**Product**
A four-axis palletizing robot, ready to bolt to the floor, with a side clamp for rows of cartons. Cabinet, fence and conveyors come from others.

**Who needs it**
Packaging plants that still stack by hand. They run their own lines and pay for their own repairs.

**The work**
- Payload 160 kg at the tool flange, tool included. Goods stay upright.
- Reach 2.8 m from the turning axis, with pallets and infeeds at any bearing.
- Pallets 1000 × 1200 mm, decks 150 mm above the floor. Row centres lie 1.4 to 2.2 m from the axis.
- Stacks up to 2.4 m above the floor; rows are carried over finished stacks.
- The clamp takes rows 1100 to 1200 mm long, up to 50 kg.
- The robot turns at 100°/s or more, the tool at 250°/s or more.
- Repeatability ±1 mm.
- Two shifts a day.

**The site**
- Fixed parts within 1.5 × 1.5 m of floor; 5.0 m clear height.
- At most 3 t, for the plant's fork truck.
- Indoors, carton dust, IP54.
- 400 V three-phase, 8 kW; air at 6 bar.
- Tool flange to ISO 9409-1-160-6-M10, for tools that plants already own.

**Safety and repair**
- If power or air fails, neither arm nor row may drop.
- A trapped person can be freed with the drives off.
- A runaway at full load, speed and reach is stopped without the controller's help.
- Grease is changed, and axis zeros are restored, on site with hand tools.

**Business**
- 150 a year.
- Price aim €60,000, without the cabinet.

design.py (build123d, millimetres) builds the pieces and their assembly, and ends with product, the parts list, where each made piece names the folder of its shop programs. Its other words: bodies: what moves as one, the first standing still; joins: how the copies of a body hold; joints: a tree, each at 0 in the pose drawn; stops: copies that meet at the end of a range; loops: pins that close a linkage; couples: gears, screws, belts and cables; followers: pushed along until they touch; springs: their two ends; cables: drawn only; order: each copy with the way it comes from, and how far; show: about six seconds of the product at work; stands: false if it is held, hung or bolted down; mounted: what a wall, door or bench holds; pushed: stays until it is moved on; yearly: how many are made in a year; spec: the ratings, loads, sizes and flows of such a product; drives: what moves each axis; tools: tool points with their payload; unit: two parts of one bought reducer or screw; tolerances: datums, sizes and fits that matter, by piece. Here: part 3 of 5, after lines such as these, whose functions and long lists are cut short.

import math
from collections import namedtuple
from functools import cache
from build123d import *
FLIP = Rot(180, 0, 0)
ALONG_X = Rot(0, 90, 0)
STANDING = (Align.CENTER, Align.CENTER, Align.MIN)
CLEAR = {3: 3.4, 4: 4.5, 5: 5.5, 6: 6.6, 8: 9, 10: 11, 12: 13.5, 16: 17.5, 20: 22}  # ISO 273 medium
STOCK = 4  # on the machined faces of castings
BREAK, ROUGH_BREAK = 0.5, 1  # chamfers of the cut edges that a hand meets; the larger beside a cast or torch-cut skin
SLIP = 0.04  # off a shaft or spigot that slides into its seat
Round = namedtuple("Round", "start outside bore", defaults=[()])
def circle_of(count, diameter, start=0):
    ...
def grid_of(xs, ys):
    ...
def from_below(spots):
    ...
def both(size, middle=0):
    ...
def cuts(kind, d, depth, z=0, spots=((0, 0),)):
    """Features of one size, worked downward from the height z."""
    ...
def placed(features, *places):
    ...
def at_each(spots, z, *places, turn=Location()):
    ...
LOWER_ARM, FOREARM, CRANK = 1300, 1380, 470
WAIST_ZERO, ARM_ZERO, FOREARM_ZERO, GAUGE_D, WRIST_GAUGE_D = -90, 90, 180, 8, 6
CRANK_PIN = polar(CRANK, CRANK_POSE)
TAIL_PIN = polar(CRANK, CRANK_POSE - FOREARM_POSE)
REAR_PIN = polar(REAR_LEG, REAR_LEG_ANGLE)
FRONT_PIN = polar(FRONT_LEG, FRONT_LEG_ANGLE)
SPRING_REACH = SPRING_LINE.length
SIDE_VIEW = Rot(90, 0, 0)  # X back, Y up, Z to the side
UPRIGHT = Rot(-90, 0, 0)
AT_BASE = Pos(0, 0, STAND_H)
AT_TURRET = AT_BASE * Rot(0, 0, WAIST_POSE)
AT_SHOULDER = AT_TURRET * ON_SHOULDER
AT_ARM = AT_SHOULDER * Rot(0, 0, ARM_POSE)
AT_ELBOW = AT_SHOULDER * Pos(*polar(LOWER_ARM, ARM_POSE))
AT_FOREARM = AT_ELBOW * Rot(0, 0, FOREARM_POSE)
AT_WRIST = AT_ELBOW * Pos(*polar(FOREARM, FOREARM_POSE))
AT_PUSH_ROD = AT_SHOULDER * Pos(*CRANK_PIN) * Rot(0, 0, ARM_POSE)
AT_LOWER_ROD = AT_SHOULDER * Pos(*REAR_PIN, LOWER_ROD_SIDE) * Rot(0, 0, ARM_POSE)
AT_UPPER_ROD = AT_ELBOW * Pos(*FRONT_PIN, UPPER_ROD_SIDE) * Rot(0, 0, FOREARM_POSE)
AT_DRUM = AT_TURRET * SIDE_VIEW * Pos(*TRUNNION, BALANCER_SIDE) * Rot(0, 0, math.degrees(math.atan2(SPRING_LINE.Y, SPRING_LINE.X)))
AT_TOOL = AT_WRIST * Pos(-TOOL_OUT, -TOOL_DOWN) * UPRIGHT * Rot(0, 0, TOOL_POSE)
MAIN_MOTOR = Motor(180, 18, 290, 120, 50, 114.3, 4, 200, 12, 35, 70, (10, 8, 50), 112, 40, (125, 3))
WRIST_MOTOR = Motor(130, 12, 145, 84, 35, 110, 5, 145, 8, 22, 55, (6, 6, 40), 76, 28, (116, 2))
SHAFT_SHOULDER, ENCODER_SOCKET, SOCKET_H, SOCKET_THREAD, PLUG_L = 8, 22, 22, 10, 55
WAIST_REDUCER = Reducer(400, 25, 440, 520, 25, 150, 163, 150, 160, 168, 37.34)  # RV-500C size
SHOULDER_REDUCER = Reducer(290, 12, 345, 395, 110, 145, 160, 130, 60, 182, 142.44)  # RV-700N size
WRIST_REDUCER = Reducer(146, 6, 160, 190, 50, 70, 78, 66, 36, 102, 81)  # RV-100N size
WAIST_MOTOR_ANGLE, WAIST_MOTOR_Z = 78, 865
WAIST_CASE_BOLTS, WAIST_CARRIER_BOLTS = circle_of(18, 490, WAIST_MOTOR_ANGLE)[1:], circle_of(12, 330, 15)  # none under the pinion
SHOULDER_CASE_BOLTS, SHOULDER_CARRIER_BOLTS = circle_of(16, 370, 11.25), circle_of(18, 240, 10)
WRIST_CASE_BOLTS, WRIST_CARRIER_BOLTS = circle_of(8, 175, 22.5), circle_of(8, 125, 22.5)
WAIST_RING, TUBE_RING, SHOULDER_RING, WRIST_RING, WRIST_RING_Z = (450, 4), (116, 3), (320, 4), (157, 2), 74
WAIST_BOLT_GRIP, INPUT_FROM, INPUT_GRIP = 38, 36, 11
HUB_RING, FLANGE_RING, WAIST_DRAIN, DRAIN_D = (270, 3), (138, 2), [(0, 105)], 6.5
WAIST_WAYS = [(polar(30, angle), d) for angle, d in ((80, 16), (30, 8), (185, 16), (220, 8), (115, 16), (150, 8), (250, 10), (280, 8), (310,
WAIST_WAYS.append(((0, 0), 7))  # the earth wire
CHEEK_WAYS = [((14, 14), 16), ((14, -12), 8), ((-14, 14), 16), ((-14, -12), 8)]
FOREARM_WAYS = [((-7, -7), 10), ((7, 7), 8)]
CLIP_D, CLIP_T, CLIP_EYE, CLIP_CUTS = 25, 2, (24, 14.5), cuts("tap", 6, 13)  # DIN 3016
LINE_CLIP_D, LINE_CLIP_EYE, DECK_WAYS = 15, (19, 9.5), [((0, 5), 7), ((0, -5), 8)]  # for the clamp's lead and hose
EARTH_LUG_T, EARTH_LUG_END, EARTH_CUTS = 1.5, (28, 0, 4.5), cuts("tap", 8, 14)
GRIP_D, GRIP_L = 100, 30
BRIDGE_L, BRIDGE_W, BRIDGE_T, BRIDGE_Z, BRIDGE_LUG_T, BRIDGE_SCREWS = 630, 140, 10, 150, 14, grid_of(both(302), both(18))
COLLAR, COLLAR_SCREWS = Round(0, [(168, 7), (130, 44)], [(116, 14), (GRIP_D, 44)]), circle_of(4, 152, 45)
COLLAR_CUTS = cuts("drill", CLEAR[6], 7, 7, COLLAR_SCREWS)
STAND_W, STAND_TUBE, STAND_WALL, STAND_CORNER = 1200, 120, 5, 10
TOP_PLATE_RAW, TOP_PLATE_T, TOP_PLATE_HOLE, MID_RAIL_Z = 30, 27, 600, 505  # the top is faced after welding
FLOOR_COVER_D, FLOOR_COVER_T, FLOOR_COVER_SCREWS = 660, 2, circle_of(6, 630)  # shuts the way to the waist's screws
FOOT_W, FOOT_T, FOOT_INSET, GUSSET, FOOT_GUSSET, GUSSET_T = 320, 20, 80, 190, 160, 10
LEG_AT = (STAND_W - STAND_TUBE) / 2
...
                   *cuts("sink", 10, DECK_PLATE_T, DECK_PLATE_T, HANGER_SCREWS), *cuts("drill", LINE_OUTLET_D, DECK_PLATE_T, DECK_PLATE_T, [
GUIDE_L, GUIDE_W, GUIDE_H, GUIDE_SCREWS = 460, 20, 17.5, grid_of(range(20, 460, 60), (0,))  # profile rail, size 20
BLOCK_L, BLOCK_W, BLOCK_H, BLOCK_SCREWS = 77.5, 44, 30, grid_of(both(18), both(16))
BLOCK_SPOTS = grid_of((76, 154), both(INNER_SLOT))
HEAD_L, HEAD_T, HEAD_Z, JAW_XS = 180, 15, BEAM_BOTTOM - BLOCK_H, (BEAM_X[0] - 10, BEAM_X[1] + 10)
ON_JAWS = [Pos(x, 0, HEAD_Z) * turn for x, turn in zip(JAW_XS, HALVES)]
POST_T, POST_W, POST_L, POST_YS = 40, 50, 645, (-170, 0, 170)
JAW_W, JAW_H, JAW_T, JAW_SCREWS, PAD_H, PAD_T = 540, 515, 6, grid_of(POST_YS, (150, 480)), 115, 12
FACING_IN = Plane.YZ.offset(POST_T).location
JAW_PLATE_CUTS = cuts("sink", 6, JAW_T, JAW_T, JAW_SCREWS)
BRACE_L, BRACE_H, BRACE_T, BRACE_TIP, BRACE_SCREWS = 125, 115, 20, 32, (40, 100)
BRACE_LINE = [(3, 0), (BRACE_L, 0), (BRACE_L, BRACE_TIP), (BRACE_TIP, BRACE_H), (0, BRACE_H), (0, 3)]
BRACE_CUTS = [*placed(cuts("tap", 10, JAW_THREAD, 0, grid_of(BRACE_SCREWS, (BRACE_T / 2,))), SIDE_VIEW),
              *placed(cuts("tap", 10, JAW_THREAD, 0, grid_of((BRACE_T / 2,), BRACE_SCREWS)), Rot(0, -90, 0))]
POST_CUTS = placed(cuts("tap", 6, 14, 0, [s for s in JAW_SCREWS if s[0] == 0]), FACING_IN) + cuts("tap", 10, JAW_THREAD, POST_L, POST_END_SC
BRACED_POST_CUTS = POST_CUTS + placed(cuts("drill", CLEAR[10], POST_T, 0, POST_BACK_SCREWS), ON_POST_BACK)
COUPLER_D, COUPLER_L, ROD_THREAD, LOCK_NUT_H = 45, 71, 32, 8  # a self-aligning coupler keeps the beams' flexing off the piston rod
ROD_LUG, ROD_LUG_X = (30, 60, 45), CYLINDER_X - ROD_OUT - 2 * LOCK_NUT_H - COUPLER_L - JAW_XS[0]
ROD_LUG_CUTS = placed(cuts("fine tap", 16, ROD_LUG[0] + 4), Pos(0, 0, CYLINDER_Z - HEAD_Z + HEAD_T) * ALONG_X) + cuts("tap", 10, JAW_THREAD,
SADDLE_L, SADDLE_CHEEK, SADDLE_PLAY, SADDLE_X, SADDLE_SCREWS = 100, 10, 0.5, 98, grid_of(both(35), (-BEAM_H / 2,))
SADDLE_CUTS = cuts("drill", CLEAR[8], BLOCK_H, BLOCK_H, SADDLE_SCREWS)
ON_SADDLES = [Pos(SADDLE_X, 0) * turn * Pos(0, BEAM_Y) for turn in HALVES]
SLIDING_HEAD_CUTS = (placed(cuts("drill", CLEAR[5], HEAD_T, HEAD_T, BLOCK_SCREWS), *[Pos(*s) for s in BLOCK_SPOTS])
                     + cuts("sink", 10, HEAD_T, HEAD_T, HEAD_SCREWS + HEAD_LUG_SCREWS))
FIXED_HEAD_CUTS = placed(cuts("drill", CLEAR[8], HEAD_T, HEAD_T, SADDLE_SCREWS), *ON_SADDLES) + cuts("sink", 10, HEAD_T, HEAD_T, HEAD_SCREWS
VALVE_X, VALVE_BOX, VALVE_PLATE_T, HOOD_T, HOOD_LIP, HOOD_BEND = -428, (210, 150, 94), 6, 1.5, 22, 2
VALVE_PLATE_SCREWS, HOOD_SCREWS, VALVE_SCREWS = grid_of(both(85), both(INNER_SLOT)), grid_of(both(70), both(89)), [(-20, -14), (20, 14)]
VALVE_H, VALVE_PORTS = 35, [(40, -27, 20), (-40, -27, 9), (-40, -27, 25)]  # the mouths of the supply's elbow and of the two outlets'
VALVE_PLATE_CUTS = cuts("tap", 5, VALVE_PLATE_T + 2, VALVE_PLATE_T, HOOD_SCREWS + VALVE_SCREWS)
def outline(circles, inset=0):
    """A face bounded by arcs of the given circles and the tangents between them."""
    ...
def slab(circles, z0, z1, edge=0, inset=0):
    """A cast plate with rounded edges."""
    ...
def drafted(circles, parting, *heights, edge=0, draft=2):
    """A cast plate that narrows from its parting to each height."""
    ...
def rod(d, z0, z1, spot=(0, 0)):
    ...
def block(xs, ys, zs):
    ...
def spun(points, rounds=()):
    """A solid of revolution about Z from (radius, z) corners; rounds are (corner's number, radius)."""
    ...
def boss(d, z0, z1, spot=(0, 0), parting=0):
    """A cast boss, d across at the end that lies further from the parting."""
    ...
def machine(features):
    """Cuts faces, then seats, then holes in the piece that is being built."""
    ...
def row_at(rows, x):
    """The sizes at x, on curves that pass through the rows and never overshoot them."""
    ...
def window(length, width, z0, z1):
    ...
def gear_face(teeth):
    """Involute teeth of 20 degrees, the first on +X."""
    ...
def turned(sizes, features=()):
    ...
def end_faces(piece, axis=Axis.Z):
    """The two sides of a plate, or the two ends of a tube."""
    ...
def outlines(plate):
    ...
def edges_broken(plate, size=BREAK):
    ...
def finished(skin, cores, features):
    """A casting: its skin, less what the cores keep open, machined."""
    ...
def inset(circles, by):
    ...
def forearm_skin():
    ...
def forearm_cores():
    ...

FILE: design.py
def make_forearm():
    return finished(forearm_skin(), forearm_cores(), FOREARM_CUTS)


def crank_skin():
    pad = [(x, y, 4) for x, ys in ((WEIGHT_X, both(CRANK_PAD_H / 2 - 3, CRANK_PAD_Y)), (WEIGHT_X - 66, both(3 - CRANK_PAD_H / 2, CRANK_PAD_Y))) for y in ys]
    with BuildPart() as crank:
        add(drafted(CRANK_LINE, CRANK_PARTING, CRANK_IN, CRANK_OUT, edge=10))
        add(drafted(inset(CRANK_HEAD_LINE, -2), CRANK_PARTING, FORK_HALF - 2, CRANK_OUT - 2, edge=10, draft=1.2))
        add(drafted(inset(CRANK_STOP_LINE, -1.5), CRANK_IN - 15, 12, edge=6, draft=1.2))
        add(boss(ARM_HUB_D, CRANK_FACE - PILOT_H - STOCK, CRANK_PARTING, parting=CRANK_PARTING))
        add(Rot(0, 0, SPUR_ANGLE) * drafted(SPUR_LINE, CRANK_PARTING, *both(36, CRANK_STOP_SIDE), edge=5, draft=1.2))
        add(boss(92, 0, FORK_HALF + STOCK, CRANK_PIN))
        add(drafted(pad, CRANK_PARTING, WEIGHT_IN, CRANK_OUT + 1, draft=1.2))
        add(spun([(0, CRANK_IN + 1), (130, CRANK_IN + 1), (124, CRANK_FACE + 52), (0, CRANK_FACE + 52)], [(2, 10)]), mode=Mode.SUBTRACT)
        add(boss(SUPPORT_BOSS_D, CRANK_FACE + 40, SUPPORT_BOSS_SIDE, parting=CRANK_FACE))
        add(boss(SUPPORT_BEARING[1] - 4 * STOCK, SUPPORT_BOSS_SIDE - SUPPORT_SEAT_DEPTH, CRANK_IN), mode=Mode.SUBTRACT)
        add([boss(d, CRANK_FACE - 20, CRANK_FACE + depth, parting=CRANK_FACE - 20)
             for d, depth in ((SHOULDER_REDUCER.carrier_d - 2 * STOCK, -STOCK), (SUMP_D + STOCK, SUMP_DEPTH))], mode=Mode.SUBTRACT)
    return crank.part


def crank_cores():
    gap = Pos(*CRANK_PIN) * slab([(-100, -54, 10), (100, -54, 10), (100, 80, 10), (-100, 80, 10)], -EYE_GAP, EYE_GAP, 6)
    pockets = [drafted(inset(line, -2 - k), CRANK_OUT - 20, floor, edge=6, draft=1) for k, (line, floor) in enumerate(CRANK_POCKETS)]
    return [gap, *pockets, boss(84, CRANK_OUT - 20, -FORK_HALF - STOCK, CRANK_PIN, CRANK_OUT - 20)]


def make_crank():
    with BuildPart() as crank:
        add(finished(crank_skin(), crank_cores(), []))
        split(bisect_by=Plane.YZ.offset(WEIGHT_X), keep=Keep.BOTTOM)
    return finished(crank.part, [], CRANK_CUTS)


def make_counterweight():
    with BuildPart() as weight:
        add(slab(WEIGHT_LINE, WEIGHT_OUT, WEIGHT_IN))
        split(bisect_by=Plane.YZ.offset(WEIGHT_X), keep=Keep.TOP)
        with BuildSketch(ON_WEIGHT_NOTCH):
            RectangleRounded(*WEIGHT_NOTCH)
        extrude(amount=WEIGHT_NOTCH_DEPTH, mode=Mode.SUBTRACT)
        chamfer(outlines(weight), ROUGH_BREAK)
        machine(WEIGHT_CUTS)
    return weight.part


def rod_skin(line, half, length, panels=()):
    with BuildPart() as link:
        add(drafted(line, 0, half, -half, edge=9))
        for x in (0, length):
            add(Pos(x, 0) * spun([(0, -EYE_HALF), (EYE_D / 2 - 1, -EYE_HALF), (EYE_D / 2, 0), (EYE_D / 2 - 1, EYE_HALF), (0, EYE_HALF)], [(1, 5), (3, 5)]))
            if not panels:
                fillet(link.edges(Select.NEW), 6)
        for panel in panels:
            add([drafted(panel, side * (half + 1), side * (half - PANEL_DEPTH), edge=5, draft=20) for side in (1, -1)], mode=Mode.SUBTRACT)
    return link.part


def rod_cores(length):
    return [boss(56, -EYE_HALF - 30, EYE_HALF + 30, (x, 0)) for x in (0, length)]


def make_push_rod():
    return finished(rod_skin(PUSH_ROD_LINE, PUSH_ROD_HALF, LOWER_ARM, PUSH_ROD_PANELS), rod_cores(LOWER_ARM), PUSH_ROD_CUTS)


def make_lower_rod():
    return finished(rod_skin(LOWER_ROD_LINE, LEVEL_ROD_HALF, LOWER_ARM), rod_cores(LOWER_ARM), LOWER_ROD_CUTS)


def make_upper_rod():
    return finished(rod_skin(UPPER_ROD_LINE, LEVEL_ROD_HALF, FOREARM), rod_cores(FOREARM), UPPER_ROD_CUTS)


def triangle_skin():
    with BuildPart() as triangle:
        add(drafted(TRIANGLE_LINE, TRIANGLE_PARTING, TRIANGLE_IN + 2, TRIANGLE_OUT - 2, edge=9))
        add(drafted(TRIANGLE_POCKET, TRIANGLE_IN, TRIANGLE_OUT - 2 - TRIANGLE_WEB, edge=6, draft=8), mode=Mode.SUBTRACT)
        add(boss(TRIANGLE_HUB_D, TRIANGLE_HUB_IN, TRIANGLE_OUT, parting=TRIANGLE_PARTING))
        add([boss(76, TRIANGLE_IN - STOCK, TRIANGLE_OUT + STOCK, pin, TRIANGLE_PARTING) for pin in (FRONT_PIN, REAR_PIN)])
    return triangle.part


def triangle_cores():
    return [boss(68, TRIANGLE_HUB_IN - 30, TRIANGLE_OUT + 35, parting=TRIANGLE_PARTING)]


def make_triangle():
    return finished(triangle_skin(), triangle_cores(), TRIANGLE_CUTS)

def wrist_casting():
    under = WRIST_REDUCER.flange_to
    with BuildPart() as floor:  # about the tool's axis
        add(spun([(0, under - STOCK), (WRIST_POT_D / 2 - 0.6, under - STOCK), (WRIST_POT_D / 2, WRIST_PORT_Z),
                  (WRIST_POT_D / 2 - 0.4, WRIST_MOTOR_Z - 3), (0, WRIST_MOTOR_Z - 3)], [(3, 8)]))
        add(block((-80, WRIST_FLOOR_BACK), both(WRIST_PLATE_OUT - 12), (WRIST_FLOOR_Z, WRIST_MOTOR_Z - 8)))
        with BuildSketch(Plane.XY.offset(under)):
            Circle(WRIST_MOTOR.frame / 2)
            with PolarLocations(WRIST_MOTOR.circle / 2, 4, 45):
                Circle(13)
        extrude(amount=WRIST_MOTOR_Z + STOCK - under)
        add(rod(WRIST_MOTOR.spigot - 2 * STOCK, 0, 2 * WRIST_MOTOR_Z), mode=Mode.SUBTRACT)
    with BuildPart() as wrist:
        add(slab(HORN_LINE, WRIST_PLATE_IN, WRIST_PLATE_OUT))
        add(slab(HORN_WINDOW, WRIST_PLATE_IN, WRIST_PLATE_OUT), mode=Mode.SUBTRACT)
        fillet(wrist.edges().group_by(Axis.Z)[0] + wrist.edges().group_by(Axis.Z)[-1], 9)
        add(ON_WRIST_REDUCER * floor.part)
        add(slab(WRIST_FAR_LINE, -WRIST_PLATE_IN, -WRIST_PLATE_OUT, 9))
        add([turn * boss(WRIST_BOSS_D, HUB_GAP, PRONG_HALF + STOCK, parting=WRIST_PARTING) for turn in (Location(), FLIP)])
        add(boss(76, HORN_SIDE - STOCK, HORN_SIDE + LUG_T + STOCK, FRONT_PIN, WRIST_PARTING))
        add(rod(PIVOT_SEAL[0] - 2 * STOCK, -150, 150), mode=Mode.SUBTRACT)
    return wrist.part


def make_wrist_housing():
    return finished(wrist_casting(), [], WRIST_CUTS)


def drum_skin():
    with BuildPart() as drum:
        add(ALONG_X * spun([(0, DRUM_BACK - STOCK), (DRUM_D / 2, DRUM_BACK - STOCK), (DRUM_D / 2, DRUM_FRONT - 5), (46, DRUM_FRONT),
                            (42, DRUM_NOSE), (0, DRUM_NOSE)], [(2, 24), (3, 8)]).rotate(Axis.Z, 90))
        add(boss(DRUM_BOSS_D, -DRUM_BOSS_HALF, DRUM_BOSS_HALF))
        fillet(drum.edges().filter_by(GeomType.BSPLINE), 6)
    return drum.part


def drum_cores():
    mouth, nose, ribs = DRUM_MOUTH / 2 - STOCK, GUIDE_SEAT_D / 2 - STOCK, DRUM_FLOOR - SPRING_SEAT_H
    grooves = [(d / 2 + side * (width / 2 + flare), x) for d, width in SPRING_GROOVES
               for side, flare, x in ((1, 1, ribs), (1, 0.3, DRUM_FLOOR), (-1, 0.3, DRUM_FLOOR), (-1, 1, ribs))][2:]
    pad = [(48, ribs), (47, DRUM_FLOOR), (44, DRUM_FLOOR), (43, DRUM_FLOOR - STOCK), (nose, DRUM_FLOOR - STOCK)]
    with BuildPart() as core:
        add(ALONG_X * spun([(0, DRUM_BACK - 70), (mouth, DRUM_BACK - 70), (mouth, DRUM_BACK + 28), (DRUM_BORE / 2, DRUM_BACK + 45), (DRUM_BORE / 2, DRUM_FLOOR),
                            *grooves, *pad, (nose, DRUM_NOSE + 50), (0, DRUM_NOSE + 50)], [(4, 10)]).rotate(Axis.Z, 90))
        add([rod(DRUM_BOSS_D, side * DRUM_MOUTH / 2, side * DRUM_BOSS_HALF) for side in (1, -1)], mode=Mode.SUBTRACT)
    return [core.part]


def make_balancer_drum():
    return finished(drum_skin(), drum_cores(), DRUM_CUTS)


# ======== Turned pieces and gears
def make_cable_tube():
    return turned(CABLE_TUBE, TUBE_CUTS)


def keyway_to(motor):
    return motor.shaft / 2 + {10: 3.3, 6: 2.8}[motor.key[0]]


def make_waist_pinion():
    with BuildPart() as pinion:
        (_, hub_from), (hub_d, end) = PINION.outside
        extrude(Pos(0, 0, PINION.start) * gear_face(PINION_TEETH), hub_from - PINION.start)
        add(rod(hub_d, hub_from, end))
        add(turned(PINION._replace(outside=[(PINION.outside[0][0] + 0.02, hub_from), (hub_d, end)])), mode=Mode.INTERSECT)
        add(block((0, keyway_to(MAIN_MOTOR)), both(MAIN_MOTOR.key[0] / 2), (PINION.start, end)), mode=Mode.SUBTRACT)
    return pinion.part


def make_centre_gear():
    with BuildPart() as gear:
        extrude(gear_face(GEAR_TEETH), GEAR_T)
        with Locations(*GEAR_HOLES):
            Hole(GEAR_HOLE_D / 2)
        machine(GEAR_CUTS)
    return gear.part


def make_pinion_washer():
    return turned(PINION_WASHER)


def make_rod_pin():
    return turned(ROD_PIN, PIN_CUTS)


def make_lug_pin():
    return turned(LUG_PIN, PIN_CUTS)


def make_pin_spacer():
    return turned(PIN_SPACER)


def make_pin_cap():
    return turned(PIN_CAP, PIN_CAP_CUTS)


def make_fork_pin():
    return turned(FORK_PIN, FORK_PIN_CUTS)


def make_fork_sleeve():
    return turned(FORK_SLEEVE, FORK_SLEEVE_CUTS)


def make_pivot_shaft():
    return turned(PIVOT_SHAFT, PIVOT_SHAFT_CUTS)


def make_pivot_spacer():
    return turned(PIVOT_SPACER, PIVOT_SPACER_CUTS)


def make_wrist_sleeve():
    return turned(WRIST_SLEEVE, SLEEVE_CUTS)


def make_triangle_stub():
    return turned(TRIANGLE_STUB, SLEEVE_CUTS)


def make_triangle_cap():
    return turned(TRIANGLE_CAP)


def make_tool_flange():
    return turned(TOOL_FLANGE, TOOL_FLANGE_CUTS + TOOL_FLANGE_BACK_CUTS + FLANGE_DRAIN_CUTS)


def make_drum_cover():
    return turned(DRUM_COVER, DRUM_COVER_CUTS)


def make_trunnion_pin():
    return turned(TRUNNION_PIN, TRUNNION_PIN_CUTS)


def make_spring_plate():
    with BuildPart() as piston:
        add(turned(PISTON))
        add([make_ring(d - width, d + width, SPRING_SEAT_H) for d, width in SPRING_GROOVES[1:]], mode=Mode.SUBTRACT)
    return piston.part


def make_rod_guide():
    return turned(ROD_GUIDE)


def make_harness_collar():
    return turned(COLLAR, COLLAR_CUTS)


def make_stop_dog():
    return turned(STOP_DOG)


def make_stop_post():
    return turned(STOP_POST)


def make_crank_support_shaft():
    return turned(SUPPORT_SHAFT, SUPPORT_SHAFT_CUTS)


def make_swing_stop_bush():
    return turned(SWING_BUSH)


def make_clamp_hub():
    with BuildPart() as hub:
        add(turned(CLAMP_HUB, CLAMP_HUB_CUTS + HUB_RIM_CUTS))
        with BuildSketch(Plane.XY.offset(-HUB_T)), Locations(ON_HUB_SLOT):
            SlotOverall(*HUB_SLOT)
        extrude(amount=HUB_T + HUB_RIM_Z, mode=Mode.SUBTRACT)
    return hub.part


def make_spiral_tray():
    under = [(TRAY_R + TRAY_T, TRAY_H), *[(r + TRAY_T, z - TRAY_T) for r, z in TRAY_LINE[3:0:-1]], (TRAY_BORE / 2, 0)]
    with BuildPart() as tray:
        add(spun(TRAY_LINE + under, [(k, TRAY_BEND) for k in (1, 3, 7)] + [(k, TRAY_BEND + TRAY_T) for k in (2, 6, 8)]))
        machine(TRAY_CUTS)
    return tray.part


# ======== Sawn, cut and milled pieces
def make_balancer_rod():
    with BuildPart() as pull_rod:
        Cylinder((SPRING_ROD_D - SPRING_ROD_PLAY) / 2, SPRING_ROD_L, align=STANDING)
        machine(SPRING_ROD_CUTS)
    return pull_rod.part


def make_balancer_eye():
    with BuildPart() as eye:
        extrude(outline(SPRING_EYE_LINE), EYE_HALF, both=True)
        machine(SPRING_EYE_CUTS)
    return eye.part


def make_spring(wire, outside, _coils):
    return make_ring(outside - 2 * wire, outside, SPRING_L)


def box_tube(width, height, wall, z0, z1):
    with BuildPart() as tube:
        with BuildSketch(Plane.XY.offset(z0)):
            RectangleRounded(width, height, 2 * wall)
            RectangleRounded(width - 2 * wall, height - 2 * wall, wall, mode=Mode.SUBTRACT)
        extrude(amount=z1 - z0)
    return tube.part


def stand_tube(length):
    with BuildPart() as tube:
        add(box_tube(STAND_TUBE, STAND_TUBE, STAND_WALL, 0, length))
        machine(VENT_CUTS)
    return tube.part


def make_stand_leg():
    return stand_tube(LEG_L)


def make_stand_rail():
    return stand_tube(RAIL_L)


def make_fork_pocket():
    with BuildPart() as pocket:
        add(SIDE_VIEW * box_tube(POCKET_W, POCKET_H, POCKET_WALL, *both(POCKET_L / 2)))
        chamfer([edge for end in end_faces(pocket, Axis.Y) for edge in end.edges()], BREAK)
        machine(POCKET_CUTS)
    return pocket.part


def plate(xs, ys, thickness, corner=3, holes=(), features=()):
    """A plate with the holes (spots, diameter) that are cut with its outline, and the features that follow."""
    with BuildPart() as piece:
        with BuildSketch():
            with Locations((sum(xs) / 2, sum(ys) / 2)):
                RectangleRounded(xs[1] - xs[0], ys[1] - ys[0], corner)
            for spots, d in holes:
                with Locations(*spots):
                    Circle(d / 2, mode=Mode.SUBTRACT)
        extrude(amount=thickness)
        machine(features)
    return piece.part


def gusset(length, height, thickness, tip):
    with BuildPart() as piece:
        with BuildSketch():
            Polygon((tip, 0), (length, 0), (length, tip), (tip, height), (0, height), (0, tip), align=None)
        extrude(amount=thickness)
    return piece.part


def bar(xs, ys, zs, features):
    with BuildPart() as piece:
        with Locations((xs[0], ys[0], zs[0])):
            Box(xs[1] - xs[0], ys[1] - ys[0], zs[1] - zs[0], align=Align.MIN)
        machine(features)
    return piece.part


def make_stand_top():
    with BuildPart() as top:
        add(plate(both(STAND_W / 2), both(STAND_W / 2), TOP_PLATE_T, STAND_CORNER, [([(0, 0)], TOP_PLATE_HOLE)]))
        chamfer([edge for side in end_faces(top) for edge in side.edges()], ROUGH_BREAK)
        machine(TOP_PLATE_CUTS)
    return top.part


def make_floor_cover():
    with BuildPart() as cover:
        with BuildSketch():
            Circle(FLOOR_COVER_D / 2)
            with Locations(*FLOOR_COVER_SCREWS):
                Circle(CLEAR[6] / 2, mode=Mode.SUBTRACT)
        extrude(amount=FLOOR_COVER_T)
    return cover.part


def make_stand_foot():
    return edges_broken(plate(both(FOOT_W / 2), both(FOOT_W / 2), FOOT_T, STAND_CORNER, features=FOOT_CUTS), ROUGH_BREAK)


def make_stand_gusset():
    return gusset(GUSSET, GUSSET, GUSSET_T, 12)


def make_foot_gusset():
    return gusset(FOOT_GUSSET, FOOT_GUSSET, GUSSET_T, 12)


def make_harness_bridge():
    return plate(both(BRIDGE_L / 2), both(BRIDGE_W / 2), BRIDGE_T, 30, [([(0, 0)], GRIP_D), (BRIDGE_SCREWS, 10)])


def make_swing_stop():
    with BuildPart() as lever:
        extrude(outline(SWING_LINE), SWING_T)
        machine(SWING_CUTS)
    return lever.part


def make_pocket_bar():
    return bar((-BAR_END, BAR_L - BAR_END), both(BAR_W / 2), (0, BAR_T), BAR_CUTS)


def make_connector_panel():
    with BuildPart() as panel:
        add(plate(both(PANEL_W / 2), both(PANEL_H / 2), PANEL_T, 10, [(PANEL_SCREWS, CLEAR[6]), ([AIR_INLET], AIR_INLET_D + 0.4), (BUTTON_SPOTS, BUTTON_D + 0.4)],
                  PANEL_CUTS))
        with BuildSketch(), Locations(*PLUG_SPOTS):
            RectangleRounded(*INLET_HOLE, 3)
        extrude(amount=PANEL_T, mode=Mode.SUBTRACT)
        chamfer(outlines(panel), BREAK)
    return panel.part


def make_service_cover():
    holes = [(PANEL_SCREWS, CLEAR[6]), (STANDOFF_SPOTS, CLEAR[3])]
    return edges_broken(plate(both(PANEL_W / 2), both(PANEL_H / 2), PANEL_T, 10, holes))


def make_panel_gasket():
    with BuildPart() as gasket:
        add(plate(both(PANEL_W / 2), both(PANEL_H / 2), GASKET_T, 10, [(PANEL_SCREWS, PANEL_BOSS_D + 2)]))
        with BuildSketch():
            RectangleRounded(PANEL_W - 2 * PANEL_RIM, PANEL_H - 2 * PANEL_RIM, 14)
        extrude(amount=GASKET_T, mode=Mode.SUBTRACT)
    return gasket.part


def make_arm_cover():
    with BuildPart() as cover:
        with BuildSketch():
            SlotOverall(*ARM_COVER)
            with Locations(*ARM_COVER_SCREWS):
                Circle(CLEAR[6] / 2, mode=Mode.SUBTRACT)
        extrude(amount=ARM_COVER_T)
    return cover.part


def make_brake_release_board():
    return plate(both(BOARD_W / 2), both(BOARD_H / 2), BOARD_T, BOARD_CORNER, [(BOARD_SCREWS, 3.2)])


def make_encoder_battery_board():
    return plate(both(BOARD_W / 2), both(BOARD_H / 2), BOARD_T, BOARD_CORNER, [(BOARD_SCREWS, 3.2), (CELL_PEGS, 2.6)])


def beam_section():
    """Two 45 mm cells, with six slots, two screw ports and a hollow between them."""
    half = [(SLOT_W / 2, 1), (SLOT_W / 2, -SLOT_LIP), (SLOT_ROOM / 2, -SLOT_LIP), (SLOT_ROOM / 2, -SLOT_LIP - 4), (SLOT_W / 2 + 1, -SLOT_DEPTH)]
    with BuildSketch() as section:
        RectangleRounded(BEAM_W, BEAM_H, 3)
        mouths = [Pos(x, BEAM_H / 2) for x in both(BEAM_H / 2)] + [Pos(BEAM_W / 2, 0) * Rot(0, 0, -90)]
        with Locations(*[turn * mouth for turn in HALVES for mouth in mouths]):
            Polygon(*[(-x, y) for x, y in half], *half[::-1], align=None, mode=Mode.SUBTRACT)
        with Locations(*grid_of(both(BEAM_H / 2), (0,))):
            Circle(BEAM_PORT_D / 2, mode=Mode.SUBTRACT)
        RectangleRounded(19, BEAM_H - 8, 2, mode=Mode.SUBTRACT)
        with Locations(*grid_of(both(BEAM_W / 2 - 6), both(BEAM_H / 2 - 6))):
            RectangleRounded(6, 6, 1, mode=Mode.SUBTRACT)
    return section.sketch


def make_clamp_beam():
    with BuildPart() as beam:
        extrude(Plane.YZ.offset(BEAM_X[0]) * beam_section(), BEAM_X[1] - BEAM_X[0])
        add([Plane(f.at, z_dir=f.way).location * rod(f.d, 0, f.depth) for f in BEAM_CUTS], mode=Mode.SUBTRACT)
        machine(BEAM_SIDE_CUTS)
    return beam.part


def make_beam_end_plate():
    return edges_broken(plate(both(BEAM_H / 2), both(CLAMP_W / 2), END_PLATE_T, holes=[(grid_of((0,), SLOTS), CLEAR[12])]))


def make_clamp_deck():
    with BuildPart() as deck:
        add(plate(DECK_PLATE_X, both(CLAMP_W / 2), DECK_PLATE_T, 8, features=DECK_PLATE_CUTS))
        chamfer(outlines(deck), BREAK)
        with BuildSketch(), Locations(*FLOATING_SCREWS):
            SlotOverall(*HANGER_SLOT)
        extrude(amount=DECK_PLATE_T, mode=Mode.SUBTRACT)
    return deck.part


def make_line_bracket():
    (start, end), t = LINE_BRACKET_X, LINE_BRACKET_T
    with BuildPart() as bracket:
        with BuildSketch(Plane.XZ) as section:
            Polygon((start, 0), (start, -t), (end - t, -t), (end - t, -LINE_BRACKET_H), (end, -LINE_BRACKET_H), (end, 0), align=None)
            for corner, radius in (((end - t, -t, 0), t), ((end, 0, 0), 2 * t)):
                fillet(section.vertices().sort_by_distance(corner)[0], radius)
        extrude(amount=LINE_BRACKET_W / 2, both=True)
        with Locations(*LINE_BRACKET_SCREWS):
            Hole(CLEAR[6] / 2)
        machine(LINE_BRACKET_CUTS)
    return bracket.part


def make_cylinder_hanger():
    return bar(both(HANGER_W / 2), (-HANGER_DOWN, HANGER_UP), (0, HANGER_T), HANGER_CUTS)


def make_sliding_jaw_head():
    return edges_broken(bar((0, HEAD_L), both(CLAMP_W / 2), (0, HEAD_T), SLIDING_HEAD_CUTS))


def make_fixed_jaw_head():
    return edges_broken(bar((0, HEAD_L), both(CLAMP_W / 2), (0, HEAD_T), FIXED_HEAD_CUTS))


def make_jaw_post():
    return edges_broken(bar((0, POST_T), both(POST_W / 2), (0, POST_L), BRACED_POST_CUTS))


def make_middle_jaw_post():
    return edges_broken(bar((0, POST_T), both(POST_W / 2), (0, POST_L), POST_CUTS))


def make_jaw_brace():
    with BuildPart() as brace:
        with BuildSketch():
            Polygon(*BRACE_LINE, align=None)
        extrude(amount=BRACE_T)
        machine(BRACE_CUTS)
    return brace.part


def make_jaw_plate():
    return edges_broken(plate(both(JAW_W / 2), (0, JAW_H), JAW_T, 6, features=JAW_PLATE_CUTS))


def make_jaw_pad():
    return plate(both(JAW_W / 2), (0, PAD_H), PAD_T, 6)


def make_rod_lug():
    return bar((-ROD_LUG[0], 0), both(ROD_LUG[1] / 2), (-ROD_LUG[2], 0), ROD_LUG_CUTS)


def make_jaw_saddle():
    with BuildPart() as saddle:
        add(block(both(SADDLE_L / 2), (-BEAM_W / 2, BEAM_W / 2 + SADDLE_CHEEK), (0, BLOCK_H + BEAM_H)))
        add(block(both(SADDLE_L / 2), (-BEAM_W / 2, BEAM_W / 2 + SADDLE_PLAY), (BLOCK_H, BLOCK_H + BEAM_H)), mode=Mode.SUBTRACT)
        machine(SADDLE_CUTS)
    return saddle.part


def make_valve_plate():
    return plate(both(VALVE_BOX[0] / 2), both(INNER_SLOT + 16), VALVE_PLATE_T, 5, [(VALVE_PLATE_SCREWS, CLEAR[8])], VALVE_PLATE_CUTS)


def make_valve_hood():
    length, width, height = VALVE_BOX
    half = [(width / 2 + HOOD_LIP, 0), (width / 2 + HOOD_LIP, HOOD_T), (width / 2, HOOD_T), (width / 2, height)]
    under = [(width / 2 - HOOD_T, height - HOOD_T), (width / 2 - HOOD_T, 0)]
    with BuildPart() as hood:
        with BuildSketch(Plane.YZ) as section:
            Polygon(*under, *half, *[(-y, z) for y, z in (under + half)[::-1]], align=None)
            for corners, radius in (((half[2], under[0]), HOOD_BEND), ((half[3], under[1]), HOOD_BEND + HOOD_T)):
                fillet([v for v in section.vertices() if any(math.dist((abs(v.X), v.Y), c) < 0.01 for c in corners)], radius)
        extrude(amount=length / 2, both=True)
        with Locations(*HOOD_SCREWS):
            Hole(CLEAR[5] / 2)
    return hood.part


# ======== Bought parts
@cache
def make_ring(bore, outside, width):
    with BuildPart() as ring:
        Cylinder(outside / 2, width, align=STANDING)
        Hole(bore / 2)
    return ring.part


def race_gap(bore, outside, width, side):
    """The line between a bearing's rings; the rollers are drawn as a rib of the outer one"""
    middle, rib = (bore + outside) / 4 + 0.15 * side, width / 4 + 0.02 * side
    return [(middle, 0), (middle, rib), (middle - 3, rib), (middle - 3, width - rib), (middle, width - rib), (middle, width)]


@cache
def make_inner_ring(bore, outside, width):
    return spun([(bore / 2, 0), *race_gap(bore, outside, width, -1), (bore / 2, width)])

@cache
def make_outer_ring(bore, outside, width):
    return spun([(outside / 2, 0), (outside / 2, width), *race_gap(bore, outside, width, 1)[::-1]])


def make_bush(bore, outside, width):
    return make_ring(bore + 0.05, outside + 0.05, width)  # s6 outside


@cache
def make_circlip(inside, groove, thickness):
    with BuildPart() as clip:
        add(make_ring(inside, groove, thickness))
        add(block((0, groove), both(7), (0, thickness)), mode=Mode.SUBTRACT)
    return clip.part


@cache
def make_o_ring(bore, cord):
    with BuildPart() as ring:
        Torus((bore + cord) / 2, cord / 2)
    return ring.part


def hexagon(across, z0, z1):
    with BuildPart() as prism:
        with BuildSketch(Plane.XY.offset(z0)):
            RegularPolygon(across / 2, 6, major_radius=False)
        extrude(amount=z1 - z0)
    return prism.part


@cache
def make_screw(name):
    """A socket screw from the list SCREWS."""
    standard, d, length = SCREWS[name]
    head, key = {3: (5.5, 2.5), 4: (7, 3), 5: (8.5, 4), 6: (10, 5), 8: (13, 6), 10: (16, 8), 12: (18, 10), 16: (24, 14), 20: (30, 17)}[d]
    shank = [(0, -length), (d / 2, -length)]
    with BuildPart() as screw:
        if standard == SUNK:
            add(spun([*shank, (d / 2, -0.62 * d), (1.12 * d, 0), (0, 0)]))
            add(hexagon(round(0.65 * d), -0.35 * d, 0), mode=Mode.SUBTRACT)
        else:
            add(spun([*shank, (d / 2, 0), (head / 2, 0), (head / 2, d), (0, d)]))
            add(hexagon(key, 0.45 * d, d), mode=Mode.SUBTRACT)
    return screw.part


@cache
def make_nut(d, across, height):
    with BuildPart() as nut:
        add(hexagon(across, 0, height))
        Hole(d / 2)
    return nut.part


@cache
def make_pin(d, z0, z1):
    return spun([(0, z0), (d / 2, z0), (d / 2, z1), (0, z1)])


@cache
def make_slot_nut(d):
    """Its shoulders lie on z = 0, under the slot's lips."""
    with BuildPart() as nut:
        with BuildSketch(Plane.YZ):
            half = [(5.7, -7), (9.6, -3), (9.6, 0), (4.8, 0), (4.8, 4), (0, 4)]
            Polygon(*half, *[(-y, z) for y, z in half[-2::-1]], align=None)
        extrude(amount=10, both=True)
        Hole(d / 2)
    return nut.part


@cache
def make_anchor():
    """The part of a floor anchor that stands above the concrete, with its washer and nut; 170 more are bonded in"""
    with BuildPart() as anchor:
        add([rod(20, -FOOT_T, 30), rod(37, 0, 3), hexagon(30, 3, 21)])
    return anchor.part


@cache
def make_eye_bolt():  # DIN 580 M20
    with BuildPart() as bolt:
        add([rod(20, -30, 0), rod(40, 0, 12)])
        with Locations((0, 0, 37)):
            Torus(28, 8, rotation=(90, 0, 0))
    return bolt.part


def motor_sockets(motor):
    """The faces of the power and encoder sockets, with their threads; they look toward -Y."""
    return [(Pos(0, -motor.frame / 2 - SOCKET_H, motor.length - 45) * SIDE_VIEW, motor.socket),
            (Pos(0, -motor.cap_d / 2 - SOCKET_H, motor.length + motor.cap / 2) * SIDE_VIEW, ENCODER_SOCKET)]


def ring_groove(bore, cord, z0, z1):
    return Pos(0, 0, z0) * make_ring(bore, bore + 2.7 * cord, z1 - z0)


def stack_to(motor):
    return round(0.74 * motor.length)


@cache
def make_motor(motor):
    """Frame, stator and encoder cap."""
    with BuildPart() as frame:
        with BuildSketch():
            RectangleRounded(motor.frame, motor.frame, 12)
        extrude(amount=motor.flange)
        with BuildSketch() as stator:
            Rectangle(motor.frame - 4, motor.frame - 4)
            with PolarLocations(motor.circle / 2 + motor.frame / 5, 4, 45):
                Circle(motor.frame / 5 + motor.screw + 2, mode=Mode.SUBTRACT)
            fillet(stator.vertices(), 4)
        extrude(amount=motor.length)
        add(spun([(0, 0), (motor.cap_d / 2, 0), (motor.cap_d / 2, motor.length + motor.cap), (0, motor.length + motor.cap)], [(2, 8)]))
        add(rod(motor.spigot - SLIP, -motor.spigot_h, 0))
        for place, d in motor_sockets(motor):
            add([place * rod(d, -SOCKET_H, 0), place * block(both(d / 2 + 4), both(d / 2 + 2), (-SOCKET_H - 5, -SOCKET_THREAD))])
        add([rod(motor.rotor_d + 2, 24, stack_to(motor)), rod(motor.rotor_d + 24, stack_to(motor), motor.length - 12),
             rod(motor.cap_d - 24, motor.length, motor.length + motor.cap - 6), rod(motor.shaft + 5.2, -motor.spigot_h, motor.length)], mode=Mode.SUBTRACT)
        add([rod(CLEAR[motor.screw], 0, motor.flange, spot) for spot in circle_of(4, motor.circle, 45)], mode=Mode.SUBTRACT)
    return frame.part


def shaft_end_cuts(motor):
    return placed(cuts("tap", motor.screw - 2, 22, motor.shaft_l), FLIP)


@cache
def make_rotor(motor):
    width, _, length = motor.key
    with BuildPart() as rotor:
        add([rod(motor.shaft - 0.02, -motor.shaft_l, 0), rod(motor.shaft + 5, -SHAFT_SHOULDER, motor.length), rod(motor.rotor_d, 28, stack_to(motor) - 4),
             rod(12, motor.length, motor.length + 22)])
        add(block((0, keyway_to(motor) - 0.3), both(width / 2 - 0.01), (4 - motor.shaft_l, 4 - motor.shaft_l + length)))
        machine(shaft_end_cuts(motor))
    return rotor.part


@cache
def make_brake(motor):
    return turned(Round(stack_to(motor) + 4, [(motor.rotor_d + 24, motor.length - 12)], [(motor.shaft + 5.4, motor.length - 12)]))


@cache
def make_encoder(motor):
    return turned(Round(motor.length, [(58, motor.length + 28)], [(12.4, motor.length + 24)]))


def main_bearings(reducer):
    """Bore, outside, width and the two heights of a reducer's angular-contact bearings."""
    width = reducer.length // 7
    return reducer.carrier_d - 2 * width + 4, reducer.carrier_d, width, (reducer.nose + width // 2, reducer.carrier_l - width - width // 2)


@cache
def make_main_bearing(reducer):
    bore, outside, width, _ = main_bearings(reducer)
    return make_ring(bore + width + 0.4, outside + 6, width)


REDUCER_CUTS = {  # in the case, in the carrier
    WAIST_REDUCER: (placed(cuts("bore", 20, 125 - WAIST_BOLT_GRIP, -25, from_below(WAIST_CASE_BOLTS)), FLIP)
                    + cuts("drill", CLEAR[12], WAIST_BOLT_GRIP, 150, WAIST_CASE_BOLTS),
                    placed(cuts("tap", 16, 30, 0, WAIST_CARRIER_BOLTS) + cuts("tap", 6, 14, 0, TUBE_SCREWS)
                           + cuts("drill", DRAIN_D, WAIST_REDUCER.carrier_l, 0, from_below(WAIST_DRAIN)) + cuts("tap", 8, 14, 0, from_below(WAIST_DRAIN)), FLIP)),
    SHOULDER_REDUCER: (cuts("drill", CLEAR[12], 35, 145, SHOULDER_CASE_BOLTS), cuts("drill", CLEAR[16], 130, 130, SHOULDER_CARRIER_BOLTS)),
    WRIST_REDUCER: (cuts("drill", CLEAR[8], 20, 70, WRIST_CASE_BOLTS), placed(cuts("tap", 10, 20, 0, WRIST_CARRIER_BOLTS), FLIP)),
}
INPUT_CUTS = cuts("tap", 8, 12, WAIST_REDUCER.input_to, GEAR_SCREWS)


@cache
def make_reducer_case(reducer):
    _, outside, width, heights = main_bearings(reducer)
    with BuildPart() as case:
        add(turned(Round(reducer.nose, [(reducer.body_d - SLIP, reducer.length)], [(outside + 0.6, reducer.length)])))
        add(Pos(0, 0, reducer.flange_from) * make_ring(outside + 8, reducer.flange_d, reducer.flange_to - reducer.flange_from))
        add([rod(outside + 6, z, z + width) for z in heights], mode=Mode.SUBTRACT)
        if reducer is WAIST_REDUCER:
            add(ring_groove(*WAIST_RING, reducer.flange_to - 3.2, reducer.flange_to), mode=Mode.SUBTRACT)
        if reducer is SHOULDER_REDUCER:
            add(ring_groove(*SHOULDER_RING, reducer.length - 3, reducer.length), mode=Mode.SUBTRACT)
        if reducer is WRIST_REDUCER:
            add(ring_groove(*WRIST_RING, *both(1.4, WRIST_RING_Z)), mode=Mode.SUBTRACT)
        machine(REDUCER_CUTS[reducer][0])
    return case.part


@cache
def make_reducer_carrier(reducer):
    """The output, with the crankshafts and the two cycloidal discs as one piece"""
    bore, outside, width, heights = main_bearings(reducer)
    with BuildPart() as carrier:
        add(turned(Round(0, [(outside - SLIP, reducer.carrier_l)])))
        add([Pos(0, 0, z - 0.1) * make_ring(bore + width, outside + 1, width + 0.2) for z in heights], mode=Mode.SUBTRACT)
        add(rod(reducer.input_d + 0.2, INPUT_FROM - 0.5, reducer.carrier_l), mode=Mode.SUBTRACT)
        if reducer is WAIST_REDUCER:
            add(rod(reducer.input_d + 10.2, INPUT_FROM - 0.05, INPUT_FROM + 20.05), mode=Mode.SUBTRACT)
            add(ring_groove(*TUBE_RING, 0, 0.8 * TUBE_RING[1]), mode=Mode.SUBTRACT)
            Hole(CABLE_TUBE.outside[1][0] / 2 + 0.1)
        else:
            Hole(reducer.input_d / 2 - 5)
        machine(REDUCER_CUTS[reducer][1])
    return carrier.part


def make_waist_input():
    """The hollow input gear with its bearing, and a flange and a spigot for the centre gear."""
    d, top = WAIST_REDUCER.input_d, WAIST_REDUCER.input_to
    return turned(Round(INPUT_FROM, [(d + 10, INPUT_FROM + 20), (d, top - 16), (186, top), (GEAR_BORE - SLIP, top + 10)], [(118, top + 10)]), INPUT_CUTS)


@cache
def make_input_gear(reducer, motor):
    """It sits on the motor's key, drawn against the shaft's shoulder by a screw."""
    floor = reducer.input_to + SHAFT_SHOULDER - motor.shaft_l - 1
    with BuildPart() as gear:
        add(turned(Round(INPUT_FROM, [(reducer.input_d, reducer.input_to)],
                         [(motor.screw + 7, floor + 1 - INPUT_GRIP), (CLEAR[motor.screw - 2], floor), (motor.shaft, reducer.input_to)])))
        add(block((0, keyway_to(motor)), both(motor.key[0] / 2), (floor, reducer.input_to)), mode=Mode.SUBTRACT)
    return gear.part


@cache
def make_motor_plug(d):
    return turned(Round(-SOCKET_THREAD, [(d + 8, 8), (d + 2, PLUG_L - 24), (d - 2, PLUG_L - SOCKET_THREAD)], [(d, 0.5)]))


@cache
def make_inlet():
    with BuildPart() as inlet:
        add(plate(both(22), both(71), 4, 4, [(INLET_SCREWS, CLEAR[4])]))
        add([block(both(20), both(HOOD_L / 2 - 2), (0, INLET_H + 8)), block(both(16), both(52), (-16, 0))])
        for side in (1, -1):  # the locking levers' pins and bows
            add([block((side * 20, side * 25), both(6, y), (8, INLET_H - 2)) for y in both(38)])
    return inlet.part


@cache
def make_inlet_plug():
    with BuildPart() as plug:
        add(block(both(22), both(HOOD_L / 2), (0, HOOD_H)))
        fillet(plug.edges().filter_by(Axis.Z) + plug.edges().group_by(Axis.Z)[-1], 6)
        add(block(both(20.05), both(HOOD_L / 2 - 1.95), (0, 8)), mode=Mode.SUBTRACT)
        add([Pos(0, 0, HOOD_OUTLET) * SIDE_VIEW * part for part in (hexagon(33, 50, HOOD_L / 2 + 12), rod(28, 50, HOOD_L / 2 + 30))])
    return plug.part


def make_air_inlet():
    with BuildPart() as union:
        add([hexagon(27, 0, 10), rod(AIR_INLET_D, -22, 0), rod(24, 10, 42)])
        Hole(4)
    return union.part


@cache
def make_button():
    """It lies inside a collar, so that leaning on it lifts no brake."""
    with BuildPart() as button:
        add([rod(BUTTON_D, -30, 0), rod(22, 0, 12)])
        add(rod(17, 6, 12), mode=Mode.SUBTRACT)
    return button.part


def grommet(hole, length, ways):
    """Split, to go round cables that have their plugs; it grips them when it is pressed into its hole."""
    with BuildPart() as plug:
        add([rod(hole + 10, -4, 0), rod(hole + 1, 0, length)])
        for spot, d in ways:
            with Locations(spot):
                Hole(d / 2)
    return plug.part


@cache
def make_harness_grommet():
    return grommet(GRIP_D, GRIP_L, [((x, -y), d) for (x, y), d in WAIST_WAYS])


def make_arm_grommet():
    r = CABLE_WINDOW / 2
    return spun([(r - 6, -5), (r + 5, -5), (r + 5, 0), (r + 0.5, 0), (r + 0.5, 28), (r - 6, 28)], [(0, 4), (5, 4)])


def make_window_edging():
    """It lines the window by which the cables enter the forearm."""
    x, y, length = FOREARM_WINDOWS[0]
    skin = [(u, row_at(FOREARM_ROWS, u)[2]) for u in (x - length / 2 - 5, x, x + length / 2 + 5)]
    outer, inner = ([(u, v + step) for u, v in skin] for step in (5, -FOREARM_WALL - 8))
    with BuildPart() as edging:
        with BuildSketch():
            with BuildLine():
                ThreePointArc(*outer)
                Line(outer[-1], inner[-1])
                ThreePointArc(*inner[::-1])
                Line(inner[0], outer[0])
            make_face()
        extrude(amount=FOREARM_WINDOW_W, both=True)
        add(Pos(x, y) * UPRIGHT * window(length + 1, FOREARM_WINDOW_W + 1, -55, 70), mode=Mode.INTERSECT)
        add(Pos(x, y) * UPRIGHT * window(length - 8, FOREARM_WINDOW_W - 8, -55, 70), mode=Mode.SUBTRACT)
    return edging.part


def make_sump_cap():
    r = SUMP_D / 2
    return spun([(r - 3, 0), (r, 0), (r, SUMP_CAP_T), (0, SUMP_CAP_T), (0, SUMP_CAP_T - 2.5), (r - 3, SUMP_CAP_T - 2.5)])


def make_cheek_grommet():
    return grommet(CABLE_HOLE_D + 1, CHEEK_T, CHEEK_WAYS)


def make_deck_grommet():
    return grommet(LINE_OUTLET_D, 8, DECK_WAYS)


def make_forearm_grommet():
    return grommet(FOREARM_OUTLET_D + 3.5, FOREARM_WALL, FOREARM_WAYS)


def make_cable_clip(d, eye):
    with BuildPart() as clip:
        add(block(both(8), (-8, eye[0]), (0, CLIP_T)))
        Hole(CLEAR[6] / 2)
        with BuildSketch(Plane.YZ), Locations(eye):
            Circle(d / 2 + CLIP_T - 0.2)
            Circle(d / 2 - 0.2, mode=Mode.SUBTRACT)
        extrude(amount=8, both=True)
    return clip.part


def make_earth_lug():
    length, _, radius = EARTH_LUG_END
    with BuildPart() as lug:
        add([rod(15, 0, EARTH_LUG_T), block((0, 16), both(4), (0, EARTH_LUG_T)), Pos(0, 0, radius) * ALONG_X * rod(2 * radius - 0.4, 12, length)])
        Hole(CLEAR[8] / 2)
    return lug.part


@cache
def make_grease_nipple():  # DIN 71412 A
    with BuildPart() as nipple:
        add([spun([(0, -5.5), (3, -5.5), (3, 3), (2.2, 4), (2.2, 5.5), (3.25, 7), (2, 10), (0, 10)]), hexagon(7, 0, 3)])
    return nipple.part


@cache
def make_standoff():
    return make_nut(3, 5.5, STANDOFF_H)


@cache
def make_buffer(d, height, edge):
    return spun([(0, -20), (6, -20), (6, 0), (d / 2, 0), (d / 2, height), (0, height)], [(4, edge)])


GUIDE_CUTS = cuts("bore", 9.5, 8.5, GUIDE_H, GUIDE_SCREWS) + cuts("drill", 6, GUIDE_H, GUIDE_H, GUIDE_SCREWS)
BLOCK_CUTS = cuts("tap", 5, 7, BLOCK_H, BLOCK_SCREWS)
CYLINDER_CUTS = cuts("tap", 8, 18, CYLINDER_L, CYLINDER_SCREWS) + placed(cuts("tap", 8, 18, 0, CYLINDER_SCREWS), FLIP)


@cache
def make_guide_rail():
    with BuildPart() as rail:
        add(bar((0, GUIDE_L), both(GUIDE_W / 2), (0, GUIDE_H), GUIDE_CUTS))
        add([block((0, GUIDE_L), both(2.5, y), (7, 12)) for y in both(GUIDE_W / 2)], mode=Mode.SUBTRACT)
    return rail.part


@cache
def make_guide_block():
    with BuildPart() as carriage:
        add(bar(both(BLOCK_L / 2), both(BLOCK_W / 2), (4.6, BLOCK_H), BLOCK_CUTS))
        add(block(both(BLOCK_L), both(GUIDE_W / 2 + 0.05), (0, GUIDE_H + 0.05)), mode=Mode.SUBTRACT)
        add([block(both(BLOCK_L / 2), both(2.4, y), (7.05, 11.95)) for y in both(GUIDE_W / 2)])
    return carriage.part


def make_cylinder():
    """Its front face lies on z = 0, and the rod leaves toward -Z."""
    with BuildPart() as barrel:
        for width, z, length in ((CYLINDER_W, 0, 36), (CYLINDER_W - 4, 0, CYLINDER_L), (CYLINDER_W, CYLINDER_L - 36, 36)):
            with BuildSketch(Plane.XY.offset(z)):
                RectangleRounded(width, width, 8)
            extrude(amount=length)
        add(rod(CYLINDER_BOSS, -18, CYLINDER_L + 4))
        add([Pos(0, 0, z) * SIDE_VIEW * rod(20, 0, CYLINDER_W / 2 + 22) for z in CYLINDER_PORTS])
        add([rod(63, 40, 80 + STROKE), rod(20.1, -18, 40)], mode=Mode.SUBTRACT)
        machine(CYLINDER_CUTS)
    return barrel.part


def make_cylinder_rod():
    with BuildPart() as piston:
        add([rod(62.9, 40, 80), rod(20, -ROD_OUT, 40), rod(16, -ROD_OUT - ROD_THREAD, -ROD_OUT)])
    return piston.part


def make_rod_coupler():
    """Its ball, which gives 2 mm and 4 degrees, is drawn solid"""
    with BuildPart() as coupler:
        add([hexagon(27, -34, 0), rod(COUPLER_D, -62, -34), hexagon(19, -COUPLER_L, -62), rod(16, -COUPLER_L - ROD_THREAD, -COUPLER_L)])
        Hole(8, ROD_THREAD)
    return coupler.part


@cache
def make_cylinder_switch():
    return bar(both(15), both(4), (0, 7), [])


def make_valve():
    with BuildPart() as valve:
        add(bar(both(40), both(20), (0, VALVE_H), cuts("drill", CLEAR[5], VALVE_H, VALVE_H, VALVE_SCREWS)))
        add([block((side * 40, side * 72), both(14), (4, VALVE_H + 22)) for side in (1, -1)])
        add([block((x / 3, x), (y - 7, -19), both(7, z)) for x, y, z in VALVE_PORTS])
    return valve.part


# ======== Where the pieces go
AT_WAIST_SEAT, AT_WAIST = AT_BASE * Pos(0, 0, WAIST_SEAT_Z), AT_TURRET * Pos(0, 0, WAIST_SEAT_Z)
AT_WAIST_INPUT = AT_WAIST * Rot(0, 0, WAIST_MOTOR_ANGLE)
AT_GEAR = AT_WAIST_INPUT * Pos(0, 0, WAIST_REDUCER.input_to)
AT_PINION = AT_TURRET * ON_WAIST_MOTOR * Rot(0, 0, WAIST_MOTOR_ANGLE - 180 / PINION_TEETH)
AT_REDUCERS = [AT_TURRET * ON_NEAR_REDUCER, AT_TURRET * ON_FAR_REDUCER]
AT_CARRIERS = [AT_ARM * Pos(0, 0, ARM_FACE), AT_REDUCERS[1]]
AT_MOTORS = [AT_TURRET * ON_WAIST_MOTOR, *[p * Pos(0, 0, MOTOR_PLATE_FACE) for p in AT_REDUCERS]]
AT_WRIST_REDUCER, AT_WRIST_CARRIER = AT_WRIST * ON_WRIST_REDUCER, AT_TOOL * Pos(0, 0, FLANGE_T)
AT_WRIST_MOTOR = AT_WRIST_REDUCER * Pos(0, 0, WRIST_MOTOR_Z) * Rot(0, 0, 180)
AT_ENCODER_PLUGS = [*[p * motor_sockets(MAIN_MOTOR)[1][0] for p in AT_MOTORS], AT_WRIST_MOTOR * motor_sockets(WRIST_MOTOR)[1][0]]
AT_PANEL, AT_COVER = (AT_BASE * p * Pos(0, 0, PANEL_BOSS_H) for p in ON_PANELS)
AT_INLETS = at_each(PLUG_SPOTS, PANEL_T, AT_PANEL)
AT_BOARDS = at_each(BOARD_SPOTS, -STANDOFF_H, AT_COVER, turn=FLIP)
AT_BARS = [AT_BASE * p for p in ON_BARS]
AT_POCKETS = [AT_BASE * turn * Pos(POCKET_X, 0, BAR_Z + BAR_T + POCKET_H / 2) for turn in HALVES]
AT_FEET = [turn * Pos(FOOT_INSET - LEG_AT, FOOT_INSET - LEG_AT) for turn in QUARTERS]
AT_CORNERS = [turn * Pos(0, -LEG_AT) * end * Pos(-RAIL_L / 2, 0) for turn in QUARTERS for end in HALVES]
TOP_RAIL_Z = FOOT_T + LEG_L - STAND_TUBE / 2
AT_SPRING_ROD, AT_SPRING_EYE = AT_DRUM * Pos(SPRING_ROD_X, 0) * ALONG_X, AT_DRUM * Pos(SPRING_REACH, 0)
AT_TRUNNIONS = [AT_TURRET * p for p in ON_TRUNNIONS]
# The seven eyes: push rod, lower rod and upper rod at both ends, then the balancer; the body of each eye and of its pin.
AT_EYES = [*at_each([(0, 0), (LOWER_ARM, 0)], 0, AT_PUSH_ROD, AT_LOWER_ROD), *at_each([(0, 0), (FOREARM, 0)], 0, AT_UPPER_ROD), AT_SPRING_EYE]
EYE_BODIES = ["push rod", "push rod", "lower rod", "lower rod", "upper rod", "upper rod", "balancer rod"]
PIN_BODIES = ["crank", "forearm", "turret", "triangle", "triangle", "wrist", "lower arm"]
AT_SPACERS = [AT_EYES[3] * FLIP, AT_EYES[4], AT_EYES[5] * FLIP, AT_EYES[6] * FLIP, AT_EYES[2]]
AT_PINS = [*AT_SPACERS[:3], AT_SPACERS[3] * Pos(0, 0, EYE_GAP + LUG_T - ROD_HALF) * FLIP, AT_SPACERS[4]]
AT_FORKS = [AT_SHOULDER * Pos(*CRANK_PIN) * FLIP, AT_FOREARM * Pos(*TAIL_PIN) * FLIP]
AT_PIVOTS = [AT_ARM * Pos(LOWER_ARM, 0), AT_WRIST * FLIP]
AT_PIVOT_SIDES = [p * turn for p in (AT_ELBOW, AT_WRIST) for turn in (Location(), FLIP)]
AT_HUB_BEARING = AT_ELBOW * Pos(0, 0, TRIANGLE_SEAT)
AT_SUPPORT_BEARING = AT_SHOULDER * Pos(0, 0, SUPPORT_BOSS_SIDE - SUPPORT_SEAT_DEPTH)
AT_DRAINS = [AT_ARM * ON_ARM_DRAIN, AT_SHOULDER * ON_CRANK_DRAIN, AT_TOOL * ON_FLANGE_DRAIN, *[AT_FOREARM * p for p in ON_HUB_RELIEFS]]
AT_NIPPLES = [*AT_TRUNNIONS, *[AT_FOREARM * p for p in ON_HUB_NIPPLES]]
AT_SWING, AT_COLLAR = AT_BASE * ON_SWING, AT_TURRET * Pos(0, 0, DECK_TO)
AT_FRONT = AT_BASE * Rot(0, 0, WAIST_ZERO)  # the turret at its zero, where the waist's lines lie straight
AT_JAWS = [AT_TOOL * p for p in ON_JAWS]
AT_POSTS = at_each(grid_of((0,), POST_YS[::2]), -HEAD_T - POST_L, *AT_JAWS)
AT_JAW_PLATES = [p * Pos(0, 0, -HEAD_T - POST_L) * FACING_IN for p in AT_JAWS]
AT_GUIDES = at_each(grid_of(BEAM_X[:1], both(INNER_SLOT)), BEAM_BOTTOM, AT_TOOL, turn=FLIP)
AT_BLOCKS = at_each(BLOCK_SPOTS, BLOCK_H, AT_JAWS[0], turn=FLIP)
AT_SADDLES = [AT_JAWS[1] * p for p in ON_SADDLES]
AT_BEAM_ENDS = [AT_TOOL * Pos(0, 0, BEAM_TOP - BEAM_H / 2) * p for p in ON_BEAM_ENDS]
AT_CYLINDER = AT_TOOL * Plane.YZ.offset(CYLINDER_X).location * Pos(0, CYLINDER_Z)
AT_COUPLER = AT_CYLINDER * Pos(0, 0, -ROD_OUT - LOCK_NUT_H)
AT_LINE_BRACKET = AT_WRIST * ON_LINE_BRACKET
AT_CLIPS = {"turret": AT_TURRET * ON_TURRET_CLIP, "lower arm": AT_ARM * ON_ARM_CLIP, "forearm": AT_FOREARM * ON_FOREARM_CLIP,
            "wrist": AT_LINE_BRACKET * ON_BRACKET_CLIP, "tool": AT_TOOL * Pos(*DECK_CLIP, BEAM_TOP) * Rot(0, 180, 0)}
AT_EARTH_LUGS = [*[AT_BASE * ON_BASE_EARTH * Pos(0, 0, k * EARTH_LUG_T) * Rot(0, 0, angle) for k, angle in enumerate((-35, 35))], AT_TURRET * ON_TURRET_EARTH]
AT_VALVE = AT_TOOL * Pos(VALVE_X, 0, BEAM_TOP + VALVE_PLATE_T)

CAP, SUNK = "ISO4762", "ISO10642"  # class 12.9 and 10.9
